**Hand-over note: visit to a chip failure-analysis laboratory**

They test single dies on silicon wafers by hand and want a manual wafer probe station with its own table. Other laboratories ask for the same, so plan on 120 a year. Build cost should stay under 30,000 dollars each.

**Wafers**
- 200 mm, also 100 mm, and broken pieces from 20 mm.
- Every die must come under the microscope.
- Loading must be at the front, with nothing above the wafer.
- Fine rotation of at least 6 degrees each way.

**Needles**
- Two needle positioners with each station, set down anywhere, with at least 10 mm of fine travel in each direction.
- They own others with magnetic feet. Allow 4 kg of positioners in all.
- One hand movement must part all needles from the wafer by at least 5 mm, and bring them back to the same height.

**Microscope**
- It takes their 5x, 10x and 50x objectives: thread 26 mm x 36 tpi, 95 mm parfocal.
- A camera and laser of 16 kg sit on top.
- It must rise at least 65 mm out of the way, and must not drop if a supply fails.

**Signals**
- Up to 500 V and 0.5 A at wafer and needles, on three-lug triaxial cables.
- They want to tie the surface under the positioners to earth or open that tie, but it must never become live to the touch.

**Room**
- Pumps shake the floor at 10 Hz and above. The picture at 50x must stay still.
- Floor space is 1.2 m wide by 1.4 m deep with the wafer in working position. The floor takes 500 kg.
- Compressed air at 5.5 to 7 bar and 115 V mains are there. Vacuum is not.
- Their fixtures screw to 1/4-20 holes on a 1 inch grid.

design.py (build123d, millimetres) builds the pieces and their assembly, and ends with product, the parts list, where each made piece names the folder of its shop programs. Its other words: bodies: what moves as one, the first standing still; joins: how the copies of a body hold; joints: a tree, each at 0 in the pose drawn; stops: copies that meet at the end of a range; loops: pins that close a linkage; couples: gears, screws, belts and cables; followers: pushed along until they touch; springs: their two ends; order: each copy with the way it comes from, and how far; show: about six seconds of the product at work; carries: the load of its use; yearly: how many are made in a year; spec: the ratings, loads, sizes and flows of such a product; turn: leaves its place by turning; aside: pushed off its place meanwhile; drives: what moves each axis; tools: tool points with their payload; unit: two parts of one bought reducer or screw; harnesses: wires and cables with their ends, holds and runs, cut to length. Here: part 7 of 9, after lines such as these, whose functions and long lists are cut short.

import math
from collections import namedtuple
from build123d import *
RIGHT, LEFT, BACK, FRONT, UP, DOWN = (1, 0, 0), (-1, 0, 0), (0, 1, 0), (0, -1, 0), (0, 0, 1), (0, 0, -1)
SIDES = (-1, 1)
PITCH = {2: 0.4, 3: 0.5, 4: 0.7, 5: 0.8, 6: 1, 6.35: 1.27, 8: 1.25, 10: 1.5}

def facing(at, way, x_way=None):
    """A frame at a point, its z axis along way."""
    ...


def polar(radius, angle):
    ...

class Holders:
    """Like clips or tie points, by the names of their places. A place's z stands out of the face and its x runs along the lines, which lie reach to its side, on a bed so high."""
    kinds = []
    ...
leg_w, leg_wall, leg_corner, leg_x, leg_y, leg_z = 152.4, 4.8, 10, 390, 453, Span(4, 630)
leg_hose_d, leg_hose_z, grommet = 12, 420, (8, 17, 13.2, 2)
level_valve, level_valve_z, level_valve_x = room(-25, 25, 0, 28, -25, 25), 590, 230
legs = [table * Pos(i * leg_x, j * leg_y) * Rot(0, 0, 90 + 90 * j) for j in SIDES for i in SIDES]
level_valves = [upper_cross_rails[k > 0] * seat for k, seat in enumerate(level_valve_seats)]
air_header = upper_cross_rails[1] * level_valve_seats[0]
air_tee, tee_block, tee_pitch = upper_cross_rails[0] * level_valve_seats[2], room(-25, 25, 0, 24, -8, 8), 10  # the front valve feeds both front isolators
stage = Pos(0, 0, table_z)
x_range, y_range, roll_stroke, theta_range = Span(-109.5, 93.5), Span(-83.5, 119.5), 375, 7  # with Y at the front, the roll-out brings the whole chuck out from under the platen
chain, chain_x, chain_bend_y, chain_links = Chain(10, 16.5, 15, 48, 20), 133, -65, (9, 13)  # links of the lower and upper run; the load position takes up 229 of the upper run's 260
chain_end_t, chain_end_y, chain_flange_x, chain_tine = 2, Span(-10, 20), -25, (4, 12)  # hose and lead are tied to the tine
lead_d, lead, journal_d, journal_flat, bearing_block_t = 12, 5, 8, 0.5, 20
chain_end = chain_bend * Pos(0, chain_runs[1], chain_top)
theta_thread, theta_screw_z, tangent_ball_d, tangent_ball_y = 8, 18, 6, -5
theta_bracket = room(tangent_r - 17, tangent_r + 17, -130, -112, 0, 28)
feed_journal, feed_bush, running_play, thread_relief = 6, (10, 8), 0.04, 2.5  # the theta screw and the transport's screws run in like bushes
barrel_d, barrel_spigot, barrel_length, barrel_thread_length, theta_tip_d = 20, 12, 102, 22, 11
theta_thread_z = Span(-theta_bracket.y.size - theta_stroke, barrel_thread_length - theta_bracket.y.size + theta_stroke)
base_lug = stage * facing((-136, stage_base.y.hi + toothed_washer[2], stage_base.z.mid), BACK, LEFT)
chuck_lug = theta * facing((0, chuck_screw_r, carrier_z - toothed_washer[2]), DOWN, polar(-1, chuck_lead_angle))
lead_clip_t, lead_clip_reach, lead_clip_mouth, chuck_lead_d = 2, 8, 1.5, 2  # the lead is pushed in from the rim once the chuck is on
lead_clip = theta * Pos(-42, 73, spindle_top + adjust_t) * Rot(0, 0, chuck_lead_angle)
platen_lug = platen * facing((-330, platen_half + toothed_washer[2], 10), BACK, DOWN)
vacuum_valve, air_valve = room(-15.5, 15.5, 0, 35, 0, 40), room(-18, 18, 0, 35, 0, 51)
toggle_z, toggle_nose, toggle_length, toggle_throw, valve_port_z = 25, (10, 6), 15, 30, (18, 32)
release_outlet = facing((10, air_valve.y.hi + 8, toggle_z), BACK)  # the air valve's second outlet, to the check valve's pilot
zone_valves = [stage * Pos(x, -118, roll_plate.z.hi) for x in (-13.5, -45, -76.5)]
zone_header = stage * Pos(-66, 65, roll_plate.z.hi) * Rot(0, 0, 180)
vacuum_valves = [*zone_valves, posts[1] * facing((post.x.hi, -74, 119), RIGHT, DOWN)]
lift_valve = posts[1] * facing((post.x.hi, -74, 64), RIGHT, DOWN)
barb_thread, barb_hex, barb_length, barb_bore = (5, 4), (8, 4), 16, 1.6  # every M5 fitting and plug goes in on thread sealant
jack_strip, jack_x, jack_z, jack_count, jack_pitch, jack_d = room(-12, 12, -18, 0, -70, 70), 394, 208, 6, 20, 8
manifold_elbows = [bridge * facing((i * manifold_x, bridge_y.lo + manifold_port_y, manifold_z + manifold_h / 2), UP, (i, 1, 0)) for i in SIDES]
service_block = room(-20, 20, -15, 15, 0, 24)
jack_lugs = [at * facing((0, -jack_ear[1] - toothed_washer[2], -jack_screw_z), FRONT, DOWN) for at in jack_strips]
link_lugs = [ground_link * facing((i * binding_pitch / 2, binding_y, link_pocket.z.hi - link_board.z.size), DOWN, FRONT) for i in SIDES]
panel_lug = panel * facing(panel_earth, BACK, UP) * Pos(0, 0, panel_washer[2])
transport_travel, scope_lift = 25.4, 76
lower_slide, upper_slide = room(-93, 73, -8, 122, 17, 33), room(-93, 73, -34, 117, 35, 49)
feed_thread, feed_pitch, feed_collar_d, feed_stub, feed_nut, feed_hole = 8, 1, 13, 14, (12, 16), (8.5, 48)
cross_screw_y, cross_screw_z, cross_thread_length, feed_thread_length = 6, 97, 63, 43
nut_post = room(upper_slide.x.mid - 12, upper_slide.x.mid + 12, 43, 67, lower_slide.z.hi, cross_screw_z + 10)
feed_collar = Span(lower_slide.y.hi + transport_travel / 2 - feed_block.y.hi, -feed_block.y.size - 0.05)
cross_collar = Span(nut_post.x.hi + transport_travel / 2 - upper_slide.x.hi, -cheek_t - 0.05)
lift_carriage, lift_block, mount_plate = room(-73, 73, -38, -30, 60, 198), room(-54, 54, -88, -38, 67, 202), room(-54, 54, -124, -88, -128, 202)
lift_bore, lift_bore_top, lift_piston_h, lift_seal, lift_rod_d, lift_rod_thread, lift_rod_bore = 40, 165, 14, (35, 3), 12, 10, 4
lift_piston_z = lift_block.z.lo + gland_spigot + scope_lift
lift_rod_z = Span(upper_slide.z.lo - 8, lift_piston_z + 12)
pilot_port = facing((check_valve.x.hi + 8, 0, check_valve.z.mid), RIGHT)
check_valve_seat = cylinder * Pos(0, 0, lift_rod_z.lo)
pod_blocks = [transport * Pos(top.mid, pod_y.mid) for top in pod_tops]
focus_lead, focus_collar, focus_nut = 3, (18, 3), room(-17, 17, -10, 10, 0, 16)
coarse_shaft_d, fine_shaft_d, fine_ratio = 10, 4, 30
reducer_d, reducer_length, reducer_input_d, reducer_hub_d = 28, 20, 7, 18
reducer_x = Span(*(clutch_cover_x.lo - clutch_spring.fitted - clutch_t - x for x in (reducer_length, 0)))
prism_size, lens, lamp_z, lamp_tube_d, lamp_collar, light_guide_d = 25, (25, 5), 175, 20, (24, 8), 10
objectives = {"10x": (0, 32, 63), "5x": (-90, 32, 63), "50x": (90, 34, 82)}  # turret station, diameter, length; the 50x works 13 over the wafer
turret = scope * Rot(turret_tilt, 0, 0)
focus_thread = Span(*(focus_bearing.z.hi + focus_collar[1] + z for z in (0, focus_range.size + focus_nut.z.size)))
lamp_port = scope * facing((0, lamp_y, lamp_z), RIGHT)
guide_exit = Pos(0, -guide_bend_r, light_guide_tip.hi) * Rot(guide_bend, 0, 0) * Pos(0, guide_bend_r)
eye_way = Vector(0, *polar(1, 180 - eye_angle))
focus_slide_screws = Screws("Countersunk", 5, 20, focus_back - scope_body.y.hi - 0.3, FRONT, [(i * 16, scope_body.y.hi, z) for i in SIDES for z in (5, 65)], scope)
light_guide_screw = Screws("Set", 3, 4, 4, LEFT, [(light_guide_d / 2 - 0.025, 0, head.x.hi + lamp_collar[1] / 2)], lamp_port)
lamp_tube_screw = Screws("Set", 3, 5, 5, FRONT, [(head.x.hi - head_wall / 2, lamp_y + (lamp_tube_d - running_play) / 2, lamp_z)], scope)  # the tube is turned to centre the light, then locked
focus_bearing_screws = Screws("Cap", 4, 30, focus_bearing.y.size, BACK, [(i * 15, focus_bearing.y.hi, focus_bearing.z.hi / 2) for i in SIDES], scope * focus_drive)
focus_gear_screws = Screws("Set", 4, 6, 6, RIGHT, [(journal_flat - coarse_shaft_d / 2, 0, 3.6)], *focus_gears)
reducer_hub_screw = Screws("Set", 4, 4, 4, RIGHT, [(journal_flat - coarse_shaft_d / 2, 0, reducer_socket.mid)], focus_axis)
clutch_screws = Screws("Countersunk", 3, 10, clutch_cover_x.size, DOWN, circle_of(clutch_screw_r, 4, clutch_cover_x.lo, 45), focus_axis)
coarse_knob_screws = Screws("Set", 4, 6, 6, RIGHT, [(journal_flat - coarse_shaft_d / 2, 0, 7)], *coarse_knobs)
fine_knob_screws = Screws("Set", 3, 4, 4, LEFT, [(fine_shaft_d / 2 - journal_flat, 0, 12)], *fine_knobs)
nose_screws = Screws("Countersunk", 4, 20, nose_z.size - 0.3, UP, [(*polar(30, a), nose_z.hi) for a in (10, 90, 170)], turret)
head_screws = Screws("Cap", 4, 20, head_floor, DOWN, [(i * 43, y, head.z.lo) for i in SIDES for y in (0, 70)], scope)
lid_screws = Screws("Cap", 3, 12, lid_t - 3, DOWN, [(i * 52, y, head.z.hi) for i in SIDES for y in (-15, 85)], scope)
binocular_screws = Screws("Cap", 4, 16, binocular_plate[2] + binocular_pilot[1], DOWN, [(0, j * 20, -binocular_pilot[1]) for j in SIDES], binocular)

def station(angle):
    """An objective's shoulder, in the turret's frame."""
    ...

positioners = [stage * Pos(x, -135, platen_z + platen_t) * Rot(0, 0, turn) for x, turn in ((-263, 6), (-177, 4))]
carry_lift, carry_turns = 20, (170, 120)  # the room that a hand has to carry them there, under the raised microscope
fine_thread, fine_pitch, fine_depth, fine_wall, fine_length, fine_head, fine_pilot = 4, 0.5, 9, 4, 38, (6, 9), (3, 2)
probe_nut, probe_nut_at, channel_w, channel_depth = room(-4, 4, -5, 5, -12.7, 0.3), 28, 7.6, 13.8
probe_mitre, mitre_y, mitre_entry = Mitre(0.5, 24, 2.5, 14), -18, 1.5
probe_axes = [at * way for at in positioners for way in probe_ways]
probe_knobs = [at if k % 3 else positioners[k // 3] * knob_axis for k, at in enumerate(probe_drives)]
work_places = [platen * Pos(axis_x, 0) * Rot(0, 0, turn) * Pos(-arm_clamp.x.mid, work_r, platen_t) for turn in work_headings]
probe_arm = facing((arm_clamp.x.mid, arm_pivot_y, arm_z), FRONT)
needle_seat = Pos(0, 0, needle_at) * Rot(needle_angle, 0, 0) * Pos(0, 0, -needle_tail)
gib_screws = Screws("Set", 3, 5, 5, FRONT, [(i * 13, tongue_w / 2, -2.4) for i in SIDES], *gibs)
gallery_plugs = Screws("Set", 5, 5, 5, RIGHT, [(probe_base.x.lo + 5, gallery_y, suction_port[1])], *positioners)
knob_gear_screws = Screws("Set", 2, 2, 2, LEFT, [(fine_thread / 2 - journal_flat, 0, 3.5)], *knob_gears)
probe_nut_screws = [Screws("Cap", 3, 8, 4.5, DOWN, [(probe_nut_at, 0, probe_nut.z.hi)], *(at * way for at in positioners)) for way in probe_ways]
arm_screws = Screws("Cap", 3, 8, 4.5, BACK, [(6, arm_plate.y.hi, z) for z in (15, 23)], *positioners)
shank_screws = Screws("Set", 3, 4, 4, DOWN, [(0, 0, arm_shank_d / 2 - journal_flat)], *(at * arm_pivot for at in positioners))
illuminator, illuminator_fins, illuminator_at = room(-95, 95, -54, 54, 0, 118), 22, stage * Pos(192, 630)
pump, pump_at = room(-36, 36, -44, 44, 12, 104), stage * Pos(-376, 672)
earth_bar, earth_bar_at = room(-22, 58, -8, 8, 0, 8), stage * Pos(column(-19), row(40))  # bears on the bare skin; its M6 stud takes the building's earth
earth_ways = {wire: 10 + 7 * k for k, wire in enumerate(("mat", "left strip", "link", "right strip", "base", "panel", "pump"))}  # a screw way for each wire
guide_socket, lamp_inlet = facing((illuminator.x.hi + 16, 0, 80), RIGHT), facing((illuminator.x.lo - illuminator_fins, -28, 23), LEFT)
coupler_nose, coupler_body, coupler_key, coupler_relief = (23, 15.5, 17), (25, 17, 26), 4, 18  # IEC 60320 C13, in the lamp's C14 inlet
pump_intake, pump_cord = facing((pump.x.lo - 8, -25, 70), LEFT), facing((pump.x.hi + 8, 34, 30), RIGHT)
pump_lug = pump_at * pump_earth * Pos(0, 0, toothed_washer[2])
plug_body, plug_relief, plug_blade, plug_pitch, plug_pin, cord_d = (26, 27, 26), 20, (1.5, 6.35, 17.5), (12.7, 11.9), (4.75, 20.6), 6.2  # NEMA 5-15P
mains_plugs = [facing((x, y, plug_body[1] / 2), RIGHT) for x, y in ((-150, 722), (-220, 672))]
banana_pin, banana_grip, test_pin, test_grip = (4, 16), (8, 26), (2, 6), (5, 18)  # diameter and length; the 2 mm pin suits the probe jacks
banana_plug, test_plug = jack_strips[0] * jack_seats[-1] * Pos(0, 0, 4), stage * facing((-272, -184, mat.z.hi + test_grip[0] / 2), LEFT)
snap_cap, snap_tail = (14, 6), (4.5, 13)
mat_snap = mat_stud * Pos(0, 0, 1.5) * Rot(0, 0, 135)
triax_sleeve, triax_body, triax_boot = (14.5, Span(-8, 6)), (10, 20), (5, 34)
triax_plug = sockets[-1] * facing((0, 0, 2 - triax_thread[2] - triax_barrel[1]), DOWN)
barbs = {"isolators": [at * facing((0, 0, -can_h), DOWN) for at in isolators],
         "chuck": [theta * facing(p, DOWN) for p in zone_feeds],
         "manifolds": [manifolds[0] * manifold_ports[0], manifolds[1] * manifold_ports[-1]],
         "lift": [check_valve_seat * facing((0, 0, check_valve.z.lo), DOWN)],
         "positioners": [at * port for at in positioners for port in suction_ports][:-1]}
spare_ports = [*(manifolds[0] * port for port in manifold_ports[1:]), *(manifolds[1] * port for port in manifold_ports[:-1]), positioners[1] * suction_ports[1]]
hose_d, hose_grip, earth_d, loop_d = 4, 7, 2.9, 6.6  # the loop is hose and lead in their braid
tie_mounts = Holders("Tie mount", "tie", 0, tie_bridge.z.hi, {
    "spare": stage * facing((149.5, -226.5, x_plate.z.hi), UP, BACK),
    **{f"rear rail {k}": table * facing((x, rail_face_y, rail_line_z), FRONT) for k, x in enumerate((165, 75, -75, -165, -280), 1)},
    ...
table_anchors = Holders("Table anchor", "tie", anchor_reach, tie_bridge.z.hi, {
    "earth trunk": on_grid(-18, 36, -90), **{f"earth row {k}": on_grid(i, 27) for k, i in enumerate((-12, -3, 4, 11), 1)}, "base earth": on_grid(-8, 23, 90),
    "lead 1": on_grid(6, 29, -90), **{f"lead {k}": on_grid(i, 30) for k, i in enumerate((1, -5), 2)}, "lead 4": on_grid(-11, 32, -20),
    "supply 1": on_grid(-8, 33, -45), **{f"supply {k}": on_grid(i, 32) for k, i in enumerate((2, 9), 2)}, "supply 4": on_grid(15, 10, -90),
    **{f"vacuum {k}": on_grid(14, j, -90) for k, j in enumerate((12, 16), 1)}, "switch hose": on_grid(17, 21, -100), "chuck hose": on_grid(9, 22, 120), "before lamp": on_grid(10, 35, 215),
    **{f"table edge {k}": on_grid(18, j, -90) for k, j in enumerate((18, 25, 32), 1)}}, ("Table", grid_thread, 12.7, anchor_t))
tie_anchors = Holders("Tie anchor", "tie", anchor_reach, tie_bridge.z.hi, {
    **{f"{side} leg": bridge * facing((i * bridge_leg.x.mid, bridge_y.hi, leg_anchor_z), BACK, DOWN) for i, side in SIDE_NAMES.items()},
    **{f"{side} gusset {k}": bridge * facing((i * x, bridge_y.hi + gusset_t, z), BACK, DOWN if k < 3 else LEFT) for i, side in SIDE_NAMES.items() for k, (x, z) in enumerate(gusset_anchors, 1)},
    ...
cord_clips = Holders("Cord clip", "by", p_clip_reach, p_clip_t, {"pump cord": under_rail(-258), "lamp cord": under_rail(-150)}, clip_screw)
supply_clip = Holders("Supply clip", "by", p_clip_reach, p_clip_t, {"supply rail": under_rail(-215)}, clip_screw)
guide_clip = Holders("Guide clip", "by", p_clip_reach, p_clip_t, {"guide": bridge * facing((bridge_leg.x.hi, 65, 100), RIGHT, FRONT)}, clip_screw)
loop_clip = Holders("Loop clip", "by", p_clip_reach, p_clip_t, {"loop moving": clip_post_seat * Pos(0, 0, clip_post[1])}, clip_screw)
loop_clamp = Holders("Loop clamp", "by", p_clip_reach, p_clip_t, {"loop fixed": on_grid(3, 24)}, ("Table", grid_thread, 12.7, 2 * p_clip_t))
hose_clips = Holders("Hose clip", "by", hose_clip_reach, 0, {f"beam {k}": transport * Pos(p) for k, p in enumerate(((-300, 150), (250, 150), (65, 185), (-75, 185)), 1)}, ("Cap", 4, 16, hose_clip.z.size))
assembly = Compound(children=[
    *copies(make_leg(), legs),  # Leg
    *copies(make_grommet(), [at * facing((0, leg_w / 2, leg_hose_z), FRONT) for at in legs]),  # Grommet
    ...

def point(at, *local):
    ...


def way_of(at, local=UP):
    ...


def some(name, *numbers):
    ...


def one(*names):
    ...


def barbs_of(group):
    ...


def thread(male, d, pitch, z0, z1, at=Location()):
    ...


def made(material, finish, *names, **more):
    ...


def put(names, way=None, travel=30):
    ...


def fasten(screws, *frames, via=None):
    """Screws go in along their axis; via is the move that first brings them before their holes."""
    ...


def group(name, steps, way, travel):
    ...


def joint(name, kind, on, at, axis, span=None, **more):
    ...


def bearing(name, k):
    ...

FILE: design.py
def microscope_steps():
    down = way_of(turret, DOWN)
    bearings = [put(names, down, 50) for names in (bearing("Turret", 1), one("Turret spacer", "Turret sleeve"), bearing("Turret", 2))]
    optics = [put("Microscope head-1"), put("Tube lens-1", DOWN), put("Eyepiece prism-1", eye_way, 60), put("Condenser lens-1", UP, 150)]
    steps = [put("Microscope body-1"), put("Focus slide-1", BACK), fasten(focus_slide_screws), put(one("Beam splitter", "Mirror prism"), UP, 90)]
    steps += [*group("nosepiece", [put("Nosepiece-1"), put(one("Detent sleeve", "Detent ball"), way_of(turret))], down, 30), fasten(nose_screws), put("Turret washer-1", down)]
    steps += [*group("turret", [put("Turret-1"), put("Detent ring-1", way_of(turret)), *bearings], down, 30), put("Turret washer-2", down, 45), put("Turret screw-1", down, 45), put("Turret plug-1", way_of(turret * station(180), DOWN))]
    steps += [put(f"Objective {power}-1", way_of(turret * station(angle), DOWN)) for power, (angle, _, _) in objectives.items()]
    steps += [*group("microscope head", optics, UP, 30), fasten(head_screws), put("Lamp tube-1", RIGHT, 50), put(lamp_tube_screw.names(), BACK), put("Mirror prism-2", UP, 70)]
    steps += [put("Light guide tip-1", RIGHT, 50), fasten(light_guide_screw), put("Head lid-1", UP), fasten(lid_screws), put("Binocular tube-1", eye_way), fasten(binocular_screws)]
    return group("microscope", steps, UP, 220)


def focus_drive_steps():
    """The lead screw goes in with its bearing and gear; the other gear is raised into mesh, and shaft and reducer slide through it from the right."""
    screw = [put(one("Focus lead screw", "Focus lead nut")), put("Focus screw block-1", DOWN), put("Focus gear-2", DOWN), fasten(focus_gear_screws, 1)]
    drive = [put(one("Reducer case", "Reducer output", "Reducer input")), put("Coarse shaft-1", LEFT), fasten(reducer_hub_screw)]
    steps = [*group("focus screw", screw, FRONT, 70), fasten(focus_bearing_screws), {"put": ["Focus gear-1"], "path": [[0, 0, -4], [0, -70, 0]]}]
    steps += [put("Clutch washer-1", RIGHT), *group("focus drive", drive, RIGHT, 140), *(put(name, RIGHT) for name in one("Clutch plate", "Clutch spring", "Clutch cover")), fasten(clutch_screws), fasten(focus_gear_screws, 0)]
    for k, way in enumerate((LEFT, RIGHT)):
        steps += [*(put(f"{piece}-{k + 1}", way) for piece in ("Drag washer", "Focus wave washer", "Coarse knob")), fasten(coarse_knob_screws, k)]
    return [*steps, put("Fine shaft-1", LEFT, 180), put("Fine knob-1", LEFT), put("Fine knob-2", RIGHT), fasten(fine_knob_screws)]


PROBE_AXES = [(p, a, 3 * p + a + 1, f"probe {p + 1} {'yxz'[a]}") for p in (0, 1) for a in range(3)]  # positioner, axis, copy number, joint


def probe_parent(p, a):
    return f"probe {p + 1} {'yxz'[a - 1]}" if a else f"positioner {p + 1}"


def work_turn(p):
    return round((positioners[p].inverse() * work_places[p]).orientation.Z)


def placed(p, **moves):
    return {f"positioner {p + 1}.{move}": value for move, value in (moves or {"slide": 0, "turn": work_turn(p)}).items()}


def placing(p):
    """Only vacuum holds a positioner on the platen. With its button pressed it is lifted, carried round in an arc and set down at its work; the right one goes first."""
    start, end = positioners[p].position, work_places[p].position
    pole = (start + end + Vector(UP).cross(end - start) / math.tan(math.radians(work_turn(p) / 2))) / 2
    first = {"scope lift": scope_lift, **placed(p, slide=carry_lift), **({} if p else placed(1, slide=carry_lift, turn=carry_turns[1]))}
    return joint(f"positioner {p + 1}", "turn-slide", "platen", Pos(pole), UP, range={"slide": [0, carry_lift], "turn": [0, carry_turns[p]]}, after=first, loose=True)


def knob_steps(shaft, k):
    along, back = (way_of(probe_knobs[k - 1], way) for way in (UP, DOWN))
    return group(f"positioner knob {k}", [put(shaft), put(f"Positioner knob-{k}", back), put(f"Thrust collar-{k}", along, 50)], back, 45)


def mitre_steps(p, k, back):
    """The knob's gear is lowered beside the screw's gear and moved into mesh; then its shaft goes in."""
    return [*group(f"geared screw {k}", [put(f"Positioner screw-{k}"), put(f"Screw gear-{p + 1}", back)], back, 75),
            {"put": [f"Knob gear-{p + 1}"], "path": [[mitre_entry * c for c in back], [0, 0, 25]]}, *knob_steps(f"Knob shaft-{p + 1}", k), fasten(knob_gear_screws, p)]


def base_fittings(p):
    return [*barbs_of("positioners"), f"Shut coupling-{len(spare_ports)}"][2 * p:2 * p + 2]


def positioner_steps(p):
    ahead, behind, aside = (way_of(positioners[p], way) for way in (FRONT, BACK, RIGHT))
    steps = [put(f"Positioner base-{p + 1}"), put(f"Suction seal-{p + 1}", DOWN), put(base_fittings(p), behind)]
    steps += [fasten(gallery_plugs, p), put([f"Release valve-{p + 1}", f"Release button-{p + 1}"], aside, 10)]
    for _, a, k, _ in PROBE_AXES[3 * p:3 * p + 3]:
        out, along, back = (way_of(probe_axes[k - 1], way) for way in (UP, RIGHT, LEFT))
        screw_steps = knob_steps(f"Positioner screw-{k}", k) if a else mitre_steps(p, k, back)
        steps += [put(f"Positioner nut-{k}", out), put(f"Positioner spring-{k}", out), put(f"Thrust washer-{2 * k}", out), put(f"Screw wave washer-{k}", out), put(f"Clip shim-{k}", out),
                  put(f"Thrust washer-{2 * k - 1}", back, 45), *screw_steps,
                  put(f"Screw clip-{k}", out), put(f"Positioner {'YXZ'[a]} slide-{p + 1}", along, 80), put(f"Positioner gib-{k}", along, 80), fasten(gib_screws, k - 1), fasten(probe_nut_screws[a], p)]
    steps += [put(f"Arm clamp-{p + 1}", ahead), fasten(arm_screws, p), put(f"Arm trunnion-{p + 1}", aside), put(f"Probe arm-{p + 1}", ahead), fasten(shank_screws, p), put(f"Thumb screw-{p + 1}", UP)]
    steps += [put(f"Needle-{p + 1}", way_of(positioners[p] * probe_arm * needle_seat), 10), put(f"Needle screw-{p + 1}", aside, 10), put(f"Probe jack-{p + 1}", UP, 10)]
    return group(f"positioner {p + 1}", steps, UP, 30)


def barb_tip(group, k):
    return barbs[group][k] * Pos(0, 0, barb_length)


def elbow_tip(k):
    return manifold_elbows[k] * facing((14, 0, 5), RIGHT)


def flow(medium, bar, mouth, end):
    return {"of": medium, "bar": bar, "in": point(mouth, 0, 0, -2), "out": end, "bore": 0.9}


def header_port(k):
    return air_header * facing((12 * k - 18, level_valve.y.mid, level_valve.z.lo - 8), DOWN)


def valve_port(at, k):
    return at * facing((0, vacuum_valve.y.hi + 8, valve_port_z[k]), BACK)


def service_port(at, x):
    return at * facing((x, service_block.y.hi + 8, 8), BACK)


def level_port(k, side):
    return level_valves[k] * facing((side * 8, level_valve.y.mid, level_valve.z.lo - 8), DOWN)


def lug_end(at):
    return at * facing((15, 0, 2), RIGHT)


def tee_port(k):
    return air_tee * facing((k * tee_pitch, tee_block.y.mid, tee_block.z.lo - 8), DOWN)


def series(name, count):
    return [f"{name} {k}" for k in range(1, count + 1)]


def holder_at(place):
    """The kind of holder at a place, and its number among its like."""
    kind = next(kind for kind in Holders.kinds if place in kind.places)
    return kind, list(kind.places).index(place)


def holder_copies(*places):
    return [name for kind, k in map(holder_at, places) for name in (f"{kind.name}-{k + 1}", *(kind.screws.names(k) if kind.screws else ()))]


def holder_steps(*places, travel=10):
    """Like holders that face the same way go on in one step, and their screws in the next."""
    batches = {}
    for kind, k in map(holder_at, places):
        batches.setdefault((kind, tuple(way_of(kind.frames[k]))), []).append(k)
    return [step for (kind, way), ks in batches.items() for step in (put(some(kind.name, *(k + 1 for k in ks)), way, travel), *([fasten(kind.screws, *ks)] if kind.screws else ()))]


def across(*lines):
    return lines[0] if len(lines) == 1 else 1.2 * math.hypot(*lines)


def held(d, *places, way=RIGHT):
    """The holds of a bundle that is d across."""
    return {place: {kind.how: f"{kind.name}-{k + 1}", "at": point(kind.frames[k], 0, kind.reach, kind.bed + d / 2), "along": way_of(kind.frames[k], way)}
            for place, (kind, k) in zip(places, map(holder_at, places))}


def end(copy, by, at, **more):
    """The end of a line, which leaves along the frame's z."""
    return {"on": copy, "by": by, "at": point(at), "out": way_of(at), **more}


def fitting(copy, at, **more):
    """A hose, pushed on from the tip of its barb."""
    return end(copy, "fitting", at * Pos(0, 0, -hose_grip), **more)


def on_barb(group, k, **more):
    return fitting(barbs_of(group)[k], barb_tip(group, k), **more)


def ring(copy, k, lug, **more):
    return end(copy, "ring M4", lug_end(lug), drawn=f"Cable lug-{k}", **more)


def on_bar(wire, j=-1):
    return end("Earth bar-1", "ferrule", earth_bar_at * facing((earth_ways[wire], j * earth_bar.y.hi, earth_bar.z.mid), (0, j, 0)))


def run(*via, **more):
    return {"via": [list(stop) if isinstance(stop, tuple) else stop for stop in via], **more}


def hose(start, finish, colour="black"):
    return {"kind": f"PU hose 4x2.5 {colour}", "d": hose_d, "from": start, "to": finish}


def earth(start, finish, net="EARTH"):
    return [net, f"{start}.1", f"{finish}.1", "AWG16 flex green-yellow"]


def cord(start, finish, amps):
    return {"kind": "3x0.82 mains cable SVT, black", "d": cord_d, "from": start, "to": finish, "cores": [["L", "L", "L", "black", amps], ["N", "N", "N", "white", amps], ["PE", "PE", "PE", "green-yellow", 0]]}


MOUNT_SEATS = {"X carriage-1": ["spare"], "Upper cross rail-2": series("rear rail", 5), "Upper side rail-1": series("side rail", 4), "Upper cross rail-1": series("front rail", 4),
               **{f"Leg-{k}": [f"leg {k}"] for k in (1, 2, 3, 4)}, "Side band-1": series("side band", 4), "Top skin-1": ["behind mat"], "Front band-1": ["rear band", "behind lamp"],
               "Left bridge leg-1": [*series("left foot", 3), "below link", "riser 1"], "Right bridge leg-1": ["right foot"], "Gusset-1": ["riser 2", "riser 3"], "Beam-1": ["behind panel"]}
leg_ways = [[point(at, 0, 25, leg_hose_z + 3), point(at, 0, leg_w / 2 - 15, leg_hose_z), point(at, 0, leg_w / 2 + 12, leg_hose_z), point(at, 0, leg_w / 2 + 35, leg_hose_z + 35)] for at in legs]  # from an isolator out through the grommet
spare_coil = [point(stage * Pos(-120, 580), *polar(92 - k, 270 + 45 * k), 4.5 + 0.6 * k) for k in range(16)]  # two turns of the lift's supply hose
loose_lead = Spline((-426, 262, 1020), (-433, 236, 1002), (-436, 230, 965), (-424, 222, 900), (-422, 185, 795), (-440, 100, 766), (-474, 20, 766), (-516, -18, 765.5), (-532, -60, 765.5), (-518, -108, 765.5),
                    (-430, -153, 765.5), (-340, -180, 766), (-290, -184, 766.5))

harnesses = [
    {"name": "Table air", "after": holder_copies("front rail 1")[0],
     "ends": {**{f"header {name}": fitting("Air header-1", header_port(k)) for name, k in (("right", 0), ("front", 2), ("left", 3))},
              **{f"{name} valve {port}": fitting(f"Level valve-{k + 1}", level_port(k, i)) for k, name in enumerate(("front", "right", "left")) for i, port in zip(SIDES, ("in", "out"))},
              **{f"tee {name}": fitting("Air tee-1", tee_port(k)) for k, name in enumerate(("in", "left", "right"), -1)},
              **{f"isolator {k + 1}": on_barb("isolators", k, after=barbs_of("isolators")[k]) for k in range(4)}},
     "holds": {**held(hose_d, "rear rail 1", "rear rail 2", "rear rail 5", *series("side rail", 4), *series("leg", 4)), **held(across(hose_d, hose_d), "rear rail 3", "rear rail 4", *series("front rail", 4))},
     "runs": [run("header right", 79, "rear rail 2", 91, "rear rail 1", 101, (185, 604, 527), "right valve in"),
              run("header front", 96, (-52, 599, 530), "rear rail 3"), run("header left", 79, "rear rail 3", 91, "rear rail 4", 79, "left valve in"),
              run("rear rail 4", 116, (-255, 606, 530), "rear rail 5", 170, (-337, 580, 533), (-345, 540, 533), "side rail 1", 191, "side rail 2", 191, "side rail 3", 191, "side rail 4", 185, (-340, -180, 535), "front rail 1", 181, "front rail 2", 86, "front valve in"),
              run("front rail 2", 141, (-32, -242, 529), "front rail 3"), run("front valve out", 86, "front rail 3", 91, "front rail 4", 88, "tee in"), run("front rail 4", 108, (180, -238, 533), "tee left"),
              run("isolator 1", 235, *leg_ways[0], "leg 1", 120, (-325, -205, 500), "front rail 1"), run("isolator 2", 235, *leg_ways[1], "leg 2", 165, (235, -212, 500), "tee right"),
              run("isolator 3", 235, *leg_ways[2], "leg 3", 155, (-295, 572, 497), "left valve out"), run("isolator 4", 235, *leg_ways[3], "leg 4", 170, (215, 572, 497), "right valve out")],
     "cables": [*(hose(f"header {name}", f"{name} valve in") for name in ("front", "right", "left")), hose("front valve out", "tee in"),
                *(hose(source, f"isolator {k}") for k, source in enumerate(("tee left", "tee right", "left valve out", "right valve out"), 1))]},

    {"name": "Lift hoses", "after": "Supply clip-1",  # the supply hangs slack between the frame and the floating top
     "ends": {"header": fitting("Air header-1", header_port(1)), "valve in": fitting("Air valve-1", valve_port(lift_valve, 0)),
              "valve up": fitting("Air valve-1", valve_port(lift_valve, 1)), "valve down": fitting("Air valve-1", lift_valve * release_outlet),
              "restrictor in": fitting("Lift restrictor-1", service_port(pod_blocks[1], 5)), "restrictor out": fitting("Lift restrictor-1", service_port(pod_blocks[1], -5)),
              "cylinder": on_barb("lift", 0), "pilot": fitting("Lift check valve-1", check_valve_seat * pilot_port)},
     "holds": {**held(hose_d, "supply rail", "rear band", *series("supply", 4)), "pair": {"at": [456, -135, 799], "along": [0.2, 1, -0.25]}, **held(across(*3 * [hose_d]), *series("table edge", 3)),
               **held(across(hose_d, hose_d), "right leg", *series("right gusset", 3), "under beam")},
     "runs": [run("header", 320, (-45, 582, 508), (-140, 560, 505), (-222, 580, 513), "supply rail", 265, (-238, 715, 540), (-243, 752, 630), "rear band", 295, (-248, 741, 760), (-262, 722, 777), (-276, 685, 768), (-250, 605, 767),
                  "supply 1", 1310, *spare_coil, (-110, 503, 778), "supply 2", 178, "supply 3", 285, (310, 528, 765), (405, 545, 765), "table edge 3"),
              run("valve in", 210, (345, -170, 790), "supply 4", 220, "table edge 1"),
              run("valve up", 185, (375, -215, 822), (435, -182, 810), "pair"), run("valve down", 185, (370, -212, 812), (430, -180, 802), "pair"),
              run("pair", 271, (461, -70, 783), (457, 28, 769), "table edge 1", cover="ties"),
              run("table edge 1", 178, "table edge 2", 178, "table edge 3", 200, (434, 532, 774), (385, 538, 800), "right leg", 145, "right gusset 1", 157, (357, 523, 1100), "right gusset 2", 165, (331, 522, 1222), "right gusset 3", cover="ties"),
              run("right gusset 3", 185, (165, 530, 1240), (144, 522, 1278), (141, 490, 1287), "restrictor in"), run("right gusset 3", 215, (110, 521, 1226), (72, 490, 1230), "under beam"),
              run("restrictor out", 235, (130, 495, 1287), (112, 530, 1268), (80, 518, 1235), "under beam"),
              run("under beam", 240, (52, 350, 1222), (18, 275, 1222), "cylinder"), run("under beam", 255, (66, 350, 1226), (68, 285, 1245), (55, 252, 1283), "pilot")],
     "cables": [hose("header", "valve in"), hose("valve up", "restrictor in"), hose("restrictor out", "cylinder"), hose("valve down", "pilot")]},

    {"name": "Pump hose", "after": "Post nut-3",
     "ends": {"pump": fitting("Vacuum pump-1", pump_at * pump_intake), "header": fitting("Vacuum header-1", service_port(pod_blocks[0], 0))},
     "holds": held(hose_d, "left leg", *series("left gusset", 3)),
     "runs": [run("pump", 195, (-455, 622, 828), (-452, 550, 828), "left leg", 145, "left gusset 1", 157, (-445, 522, 1100), "left gusset 2", 190, (-419, 521, 1222), "left gusset 3", 240, (-190, 527, 1232), (-155, 525, 1272), (-151, 495, 1287), "header")],
     "cables": [hose("pump", "header")]},

    {"name": "Left manifold hose", "after": "Hose clip-1",
     "ends": {"header": fitting("Vacuum header-1", service_port(pod_blocks[0], -10)), "manifold": fitting("Hose elbow-1", elbow_tip(0))},
     "holds": held(hose_d, "beam 1"),
     "runs": [run("manifold", 330, (-464, 322, 1202), (-450, 372, 1260), (-405, 425, 1290), (-345, 464, 1285), "beam 1", 200, (-235, 485, 1281), (-190, 510, 1283), (-164, 492, 1286), "header")],
     "cables": [hose("header", "manifold")]},

    {"name": "Right manifold hose", "after": "Hose clip-1",
     "ends": {"header": fitting("Vacuum header-1", service_port(pod_blocks[0], 10)), "manifold": fitting("Hose elbow-2", elbow_tip(1))},
     "holds": held(hose_d, "beam 2", "beam 3", "beam 4"),
     "runs": [run("manifold", 295, (400, 322, 1200), (384, 375, 1240), (335, 440, 1279), "beam 2", 193, (205, 490, 1281), (150, 503, 1280), "beam 3", 141, "beam 4", 130, (-115, 509, 1283), (-139, 492, 1286), "header")],
     "cables": [hose("header", "manifold")]},

    {"name": "Stage loom", "after": "Loop clamp-1",
     "ends": {"manifold": on_barb("manifolds", 1), "switch in": fitting("Vacuum valve-4", valve_port(vacuum_valves[3], 1)),
              "switch out": fitting("Vacuum valve-4", valve_port(vacuum_valves[3], 0)), "zones": fitting("Zone header-1", zone_header * facing((0, service_block.y.lo - 8, 8), FRONT)),
              "chuck": ring("Chuck carrier-1", 1, chuck_lug, after="Cable lug-1"), "socket": end("Triax socket-8", "BNC", triax_plug * Pos(0, 0, triax_boot[1]), drawn="Triax plug-1"),
              "panel": end("Connector panel-1", "ring M3", lug_end(panel_lug), drawn="Panel lug-1"), "bar": on_bar("panel")},
     "holds": {**held(hose_d, "switch hose", "chuck hose"), **held(across(hose_d, hose_d), *series("vacuum", 2)), **held(loop_d, "loop fixed", "loop moving"), **held(across(hose_d, chuck_lead_d), "mast", "plate"),
               **held(across(hose_d, chuck_lead_d), "chain foot", way=LEFT),
               "chain head": {"tie": "Chain end-1", "at": point(chain_end, 0, chain_end_y.hi + chain_tine[1] / 2, -6.5), "along": list(FRONT)},
               "chuck clip": {"by": "Lead clip-1", "at": point(lead_clip, 0, lead_clip_reach, lead_clip_t), "along": way_of(lead_clip, RIGHT)},
               **held(chuck_lead_d, *series("lead", 4)), **held(across(chuck_lead_d, earth_d), *series("riser", 3), "behind panel")},
     "runs": [run("switch in", 274, "vacuum 1"), run("switch out", 275, "vacuum 1", 102, "vacuum 2", 226, (318, 150, 765), (245, 185, 765), "chuck hose", 180, (170, 285, 765), "loop fixed"),
              run("manifold", 475, (328, 246, 1152), (326, 245, 1105), (365, 262, 950), (415, 262, 820), "switch hose", 152, "vacuum 2"),
              run("loop fixed", 300, (-30, 294, 767), (-75, 250, 772), (-30, 205, 779), "loop moving", 115, (112, 212, 783), (136, 200, 793), "chain foot", cover="braid"),
              run("chain foot", 668, "chain head", chain=True),
              run("chain head", 120, (102, 258, 910), "mast", 155, (58, 160, 890), (35, 150, 848), "plate"),
              run("plate", 107, (-55, 135, 834), "zones"), run("plate", 205, (-60, 150, 845), (-88, 112, 875), (-70, 78, 900), "chuck clip", 31, "chuck"),
              run("loop fixed", 170, (115, 312, 764), (143, 372, 771), "lead 1", 170, (115, 454, 764), "lead 2", 153, "lead 3", 158, "lead 4", 175, (-380, 522, 785), (-418, 517, 835), "riser 1"),
              run("bar", 200, (-450, 625, 775), (-428, 545, 815), "riser 1"),
              run("riser 1", 179, "riser 2", 132, "riser 3", 265, (-325, 529, 1225), (-262, 525, 1272), (-235, 495, 1290), "behind panel", cover="ties"),
              run("behind panel", 105, "socket"), run("behind panel", 165, (-215, 370, 1290), (-196, 338, 1322), "panel")],
     "wires": [earth("bar", "panel")],
     "cables": [hose("manifold", "switch in"), hose("switch out", "zones"), {"kind": "low-noise coax, PTFE, 1000 V, black", "d": chuck_lead_d, "from": "socket", "to": "chuck", "amps": 1}]},

    *[{"name": f"Zone {k + 1} feed", "after": "Zone header-1",
       "ends": {"header": fitting("Zone header-1", service_port(zone_header, 10 * k - 10)), "valve": fitting(f"Vacuum valve-{k + 1}", valve_port(at, 0))},
       "runs": [run("header", length, "valve")], "cables": [hose("header", "valve", "clear")]} for k, (at, length) in enumerate(zip(zone_valves, (144, 135, 133)))],
    *[{"name": f"Zone {k + 1} hose", "after": "@chuck",
       "ends": {"valve": fitting(f"Vacuum valve-{k + 1}", valve_port(at, 1)), "chuck": on_barb("chuck", k, after=barbs_of("chuck")[k])},
       "runs": [run("valve", length, "chuck")], "cables": [hose("valve", "chuck", "clear")]} for k, (at, length) in enumerate(zip(zone_valves, (90, 90, 110)))],

    {"name": "Positioner hose",
     "ends": {"manifold": on_barb("manifolds", 0), "base": on_barb("positioners", 0)},
     "runs": [run("manifold", 590, (-392, 240, 1140), (-406, 235, 1065), (-425, 215, 1000), (-375, 140, 968), (-325, 50, 967), "base")], "cables": [hose("manifold", "base", "clear")]},
    {"name": "Positioner link",
     "ends": {"first": on_barb("positioners", 1), "second": on_barb("positioners", 2)},
     "runs": [run("first", 395, (-268, 20, 967), (-235, 80, 967), (-192, 25, 967), "second")], "cables": [hose("first", "second", "clear")]},

    {"name": "Earth loom", "after": "Post nut-3",
     "ends": {**{f"bar {wire}": on_bar(wire) for wire in ("left strip", "link", "right strip", "base")},
              "left strip": ring("Jack strip-1", 3, jack_lugs[0]), "right strip": ring("Jack strip-2", 4, jack_lugs[1]), "base": ring("Stage base-1", 7, base_lug),
              "link": ring("Binding post-2", 6, link_lugs[1], after="Cable lug-6")},
     "holds": {**held(across(*4 * [earth_d]), "earth trunk", "left foot 1"), **held(across(*3 * [earth_d]), "left foot 2"), **held(across(*2 * [earth_d]), "earth row 1"),
               **held(earth_d, "left foot 3", *series("earth row", 4)[1:], "right foot", "base earth")},
     "runs": [run("bar left strip", 92, "earth trunk"), run("bar link", 90, "earth trunk"), run("bar right strip", 90, "earth trunk"), run("bar base", 89, "earth trunk"),
              run("earth trunk", 115, (-435, 545, 778), "left foot 1", 78, "left foot 2", 115, (-380, 380, 782), "earth row 1", cover="ties"),
              run("earth row 1", 229, "earth row 2", 178, "earth row 3", 178, "earth row 4", 110, (325, 368, 786), "right foot", 120, (352, 302, 815), "right strip"),
              run("left foot 1", 77, (-406, 469, 812), "link"), run("left foot 2", 86, "left foot 3", 120, (-416, 302, 815), "left strip"),
              run("earth row 1", 170, (-255, 345, 766), "base earth", 125, (-215, 205, 766), "base")],
     "wires": [earth(f"bar {wire}", wire) for wire in ("left strip", "link", "right strip", "base")]},

    {"name": "Platen lead", "after": "Cable lug-2",
     "ends": {"platen": ring("Platen-1", 2, platen_lug), "link": ring("Binding post-1", 5, link_lugs[0], after="Cable lug-5")},
     "holds": held(earth_d, "below link"),
     "runs": [run("platen", 185, (-340, 375, 865), (-385, 365, 826), "below link", 61, (-407, 438, 828), "link")], "wires": [["PLATEN", "platen.1", "link.1", "AWG16 flex black"]]},

    {"name": "Pump earth", "after": "Post nut-3",
     "ends": {"bar": on_bar("pump", 1), "pump": ring("Vacuum pump-1", 8, pump_lug)},
     "runs": [run("bar", 95, (-436, 724, 774), (-420, 700, 784), "pump")], "wires": [earth("bar", "pump")]},

    {"name": "Mat cord", "after": "Mat snap-1",
     "ends": {"bar": on_bar("mat"), "mat": end("Mat snap-1", "mould", mat_snap * facing((snap_tail[1], 0, snap_cap[1] / 2), RIGHT))},
     "holds": held(earth_d, *series("side band", 4), "behind mat"),
     "runs": [run("mat", 105, (-551, -325, 762), (-546, -290, 741), "side band 1", 261, "side band 2", 261, "side band 3", 261, "side band 4", 128, (-549, 565, 746), (-552, 602, 764), "behind mat", 63, "bar")], "wires": [earth("bar", "mat")]},

    {"name": "Earthing lead",  # it earths a needle through its probe jack; out of use its pin lies on the mat
     "ends": {"jack": end(f"Earth jack-{jack_count}", "banana", banana_plug * Pos(0, 0, banana_grip[1]), drawn="Banana plug-1"), "pin": end("Test plug-1", "solder", test_plug * Pos(0, 0, test_grip[1]))},
     "runs": [run("jack", 835, *(point(Pos(loose_lead @ (k / 40))) for k in range(1, 39)), "pin", dressed=True)],
     "wires": [["EARTH", "jack.1", "pin.1", "AWG20 silicone red"]]},

    {"name": "Light guide", "after": "Guide clip-1",
     "ends": {"microscope": end("Light guide tip-1", "mould", lamp_port * guide_exit), "lamp": end("Illuminator-1", "fitting", illuminator_at * guide_socket)},
     "holds": held(light_guide_d, "guide", "before lamp", "behind lamp"),
     "runs": [run("microscope", 795, (183, 84, 1163), (277, 120, 1046), (366, 182, 935), (409, 292, 850), "guide", 255, (335, 570, 810), "before lamp",
                  500, (174, 525, 804), (125, 573, 886), (139, 678, 887), (184, 735, 804), "behind lamp", 450, (366, 760, 708), (424, 694, 808), "lamp")],
     "cables": [{"kind": "fibre light guide, glass bundle in a black sheath", "d": light_guide_d, "from": "lamp", "to": "microscope"}]},

    {"name": "Pump cord", "after": "Cord clip-1",
     "ends": {"plug": end("Mains plug-1", "mould", mains_plugs[0] * Pos(0, 0, plug_body[2] + plug_relief)), "pump": end("Vacuum pump-1", "lead", pump_at * pump_cord)},
     "holds": held(cord_d, "pump cord"),
     "runs": [run("pump", 410, (-292, 722, 785), (-278, 758, 735), (-279, 762, 620), (-279, 720, 530), "pump cord", 1495, (-279, 590, 480), (-279, 570, 280), (-270, 540, 70), (-190, 490, 4), (110, 480, 4), (230, 600, 4), (110, 720, 4), "plug")],
     "cables": [cord("plug", "pump", 0.2)]},

    {"name": "Lamp cord", "after": "Cord clip-2",
     "ends": {"plug": end("Mains plug-2", "mould", mains_plugs[1] * Pos(0, 0, plug_body[2] + plug_relief)),
              "lamp": end("Illuminator fan cover-1", "C13", illuminator_at * lamp_inlet * Pos(0, 0, coupler_body[2] + coupler_relief), drawn="Lamp coupler-1")},
     "holds": held(cord_d, "lamp cord"),
     "runs": [run("lamp", 565, (-10, 622, 781), (-50, 668, 778), (-92, 710, 774), (-140, 742, 765), (-168, 760, 700), (-171, 760, 610), (-171, 720, 530), "lamp cord", 1280, (-171, 595, 480), (-171, 580, 280), (-162, 565, 70), (-85, 532, 4), (105, 530, 4), (175, 600, 4), (105, 671, 4), "plug")],
     "cables": [cord("plug", "lamp", 1.3)]},
]

ALUMINIUM, SHEET, STEEL, STAINLESS = "aluminium 6061-T6", "aluminium 5052-H32", "mild steel S235", "stainless steel 303"
BLACK, ANODISED = "#17191b paint", "#1d1c21 anodised aluminium"
VACUUM_VALVE, AIR_VALVE = "toggle valve 3/2 for vacuum, 4 mm hose", "toggle valve 4/2, 8 bar, 4 mm hose"
DRAG_CHAIN = f"drag chain {chain.inside} x {chain.inside} inside, R {chain.radius}, travel {y_range.size + roll_stroke:.0f}, with snap-open cross bars and end brackets"
RELEASE_VALVE = "push-button vent valve M5, normally closed, spring return"
BINDING_POST = "binding post 4 mm, uninsulated, stud M4"
LAMP = "fibre-optic illuminator 115 V 150 W, fused, with switch, dimmer, fan and thermal cut-out"
PROFILE_RAIL = f"profile rail and carriage miniature 15, long, {lift_carriage.z.size} long, 6.37 kN"
REDUCER, PLUNGER = f"planetary reducer {fine_ratio}:1 for coaxial knobs, {reducer_d} x {reducer_x.size}", "ball plunger M5 x 12, steel, 6 to 12 N, with locking patch"
FOCUS_SCREW = f"ground lead screw {lead_d} x {focus_lead} with bronze nut and pinned stop collars, thread {focus_thread.size} long"
half_travel = (-transport_travel / 2, transport_travel / 2)
theta_turns = (-360 * theta_range, 360 * theta_range)
supply_bar, platen_load, camera_kg = 4.83, 45, 18
lift_efficiency = 0.9  # seal and rails take the rest
lift_force = round(lift_efficiency * supply_bar / 10 * math.pi * lift_bore ** 2 / 4)

product = {
    "name": "Manual 200 mm wafer probe station",
    "yearly": 120,
    "pieces": {
        **made(STEEL, BLACK, "Leg", "Sole plate", "Leg cap", "Upper cross rail", "Lower cross rail", "Upper side rail", "Lower side rail", "Brace", "Bottom skin", "Front band", "Side band", "Corner cap"),
        **made("stainless steel 430", "stainless steel", "Top skin"),
        **made("rubber NBR", "#a39a62 plastic", "Mat"),
        **made(STEEL, "nickel", "Platen"),
        **made(ALUMINIUM, "nickel", "Chuck", "Chuck carrier"),
        **made(ALUMINIUM, "aluminium", "Isolator can", "Baffle", "Stage knob", "Thimble", "Transport knob", "Positioner knob", "Head lid"),
        **made(ALUMINIUM, ANODISED, "Clamp ring", "Isolator piston", "Stage base", "X carriage", "Y carriage", "Roll out plate", "Latch", "Drive strap", "Apron", "X head block", "X tail block", "X end cap", "Y head block",
               "Y tail block", "Theta housing", "Tangent arm", "Theta bracket", "Spring block", "Adjustment plate", "Post foot", "Lever post", "Valve post", "Rear post", "Lever guard", "Lock housing", "Friction plate", "Crank", "Tie link",
               "Manifold", "Jack strip", "Transport base", "Lower slide", "Upper slide", "Feed block", "Lift base", "Back wall", "Cheek cleat", "Left cheek", "Right cheek", "Lift carriage", "Lift cylinder", "Lamp tube", "Coarse knob", "Fine knob",
               "Nosepiece", "Turret", "Positioner base", "Positioner Y slide", "Positioner X slide", "Positioner Z slide"),
        **made(ALUMINIUM, "#433b3d anodised aluminium", "Mount plate"),
        **made(ALUMINIUM, BLACK, "Bridge foot", "Left bridge leg", "Right bridge leg", "Shoulder", "Beam", "Focus block", "Microscope body", "Microscope head"),
        **made(SHEET, BLACK, "X cover", "Y cover", "Gusset", "Connector panel", "Bearing cap", "Hood", "Focus end plate", "Rating plate"),
        **made("stainless steel 304", "#55534f paint", "Name plate"),
        **made("stainless steel 304", "stainless steel", "Bearing retainer"),
        **made("PA12", BLACK, "Left pod", "Right pod"),
        **made(STAINLESS, "stainless steel", "Bearing spacer", "Theta spindle", "Theta sleeve", "Preload cap", "Lift shaft", "Friction disc", "Level washer", "Lift stop", "Fine shaft",
               "Turret spacer", "Turret sleeve", "Turret washer", "Knob shaft"),
        **made("stainless steel 420", "stainless steel", "Lever"),
        **made("steel C45", "blackened steel", "Lever hub", "Lift lug"),
        **made("case-hardening steel 16MnCr5", "ground steel", "Cam"),
        **made("hardened shaft steel", "ground steel", "Push rod"),
        **made("brass C360", "brass", "Lift gland", "Focus slide", "Coarse shaft", "Positioner gib"),
        **made("phosphor bronze", "bronze", "Focus gib", "Drag washer"),
        **made("brass C360", "#1d1c21 blackened brass", "Probe arm"),
        **made("PEEK", "#c9b99a plastic", "Insulator"),
        **made("G10 laminate", "black plastic", "Platen pad", "Rear pad", "Lock pad"),
        **made("stainless steel 440C", "ground steel", "Detent ring"),
        **made("acetal (POM)", "black plastic", "Socket block", "Thrust collar", "Arm clamp", "Link housing", "Spring cup"),
        **made("brass C260", "nickel", "Shorting strap"),
        **made("cork", "#9a7448 plastic", "Friction washer"),
        **made("spring steel", "steel", "Theta spring", "Positioner spring"),
        **made("brass C360", "chrome", "Theta barrel", threads=[thread(False, theta_thread, PITCH[theta_thread], -theta_bracket.y.size, barrel_thread_length - theta_bracket.y.size)]),
        **made(STAINLESS, "stainless steel", "Theta screw", threads=[thread(True, theta_thread, PITCH[theta_thread], theta_thread_z.lo + thread_relief, theta_thread_z.hi)]),
        **made("brass C360", "brass", "Feed nut", threads=[thread(False, feed_thread, feed_pitch, 0, feed_nut[1])]),
        **made("brass C360", "brass", "Nut post", threads=[thread(False, feed_thread, feed_pitch, *nut_post.x, facing((0, cross_screw_y, cross_screw_z), RIGHT))]),
        **made(STAINLESS, "stainless steel", "Transport Y screw", threads=[thread(True, feed_thread, feed_pitch, -thread_relief, -feed_thread_length, Pos(0, 0, feed_collar.lo))]),
        **made(STAINLESS, "stainless steel", "Transport X screw", threads=[thread(True, feed_thread, feed_pitch, -thread_relief, -cross_thread_length, Pos(0, 0, cross_collar.lo))]),
        **made("brass C360", "brass", "Lift piston", threads=[thread(False, lift_rod_thread, PITCH[lift_rod_thread], 0, lift_piston_h)]),
        **made(STAINLESS, "ground steel", "Lift rod", threads=[thread(True, lift_rod_thread, PITCH[lift_rod_thread], *ends) for ends in ((lift_rod_z.lo, upper_slide.z.mid), (lift_piston_z, lift_rod_z.hi))]),
        **made(STAINLESS, "stainless steel", "Positioner screw", threads=[thread(True, fine_thread, fine_pitch, 12, fine_length - fine_pilot[1])]),
        **made("brass C360", "brass", "Positioner nut", threads=[thread(False, fine_thread, fine_pitch, *probe_nut.x, facing((0, 0, -fine_depth), RIGHT))]),
        **made("phosphor bronze", "bronze", "Focus screw block"),
        **made("spring steel", "steel", "Balance spring", "Brake spring", "Transport Y spring", "Transport X spring"),
        **made("brass C360", "#1d1c21 blackened brass", "Arm trunnion"),
        **made(SHEET, ANODISED, "Chain mast"),
        **made("phosphor bronze", "bronze", "Clutch washer", "Clutch plate"),
        **made(STAINLESS, "stainless steel", "Clutch cover"),
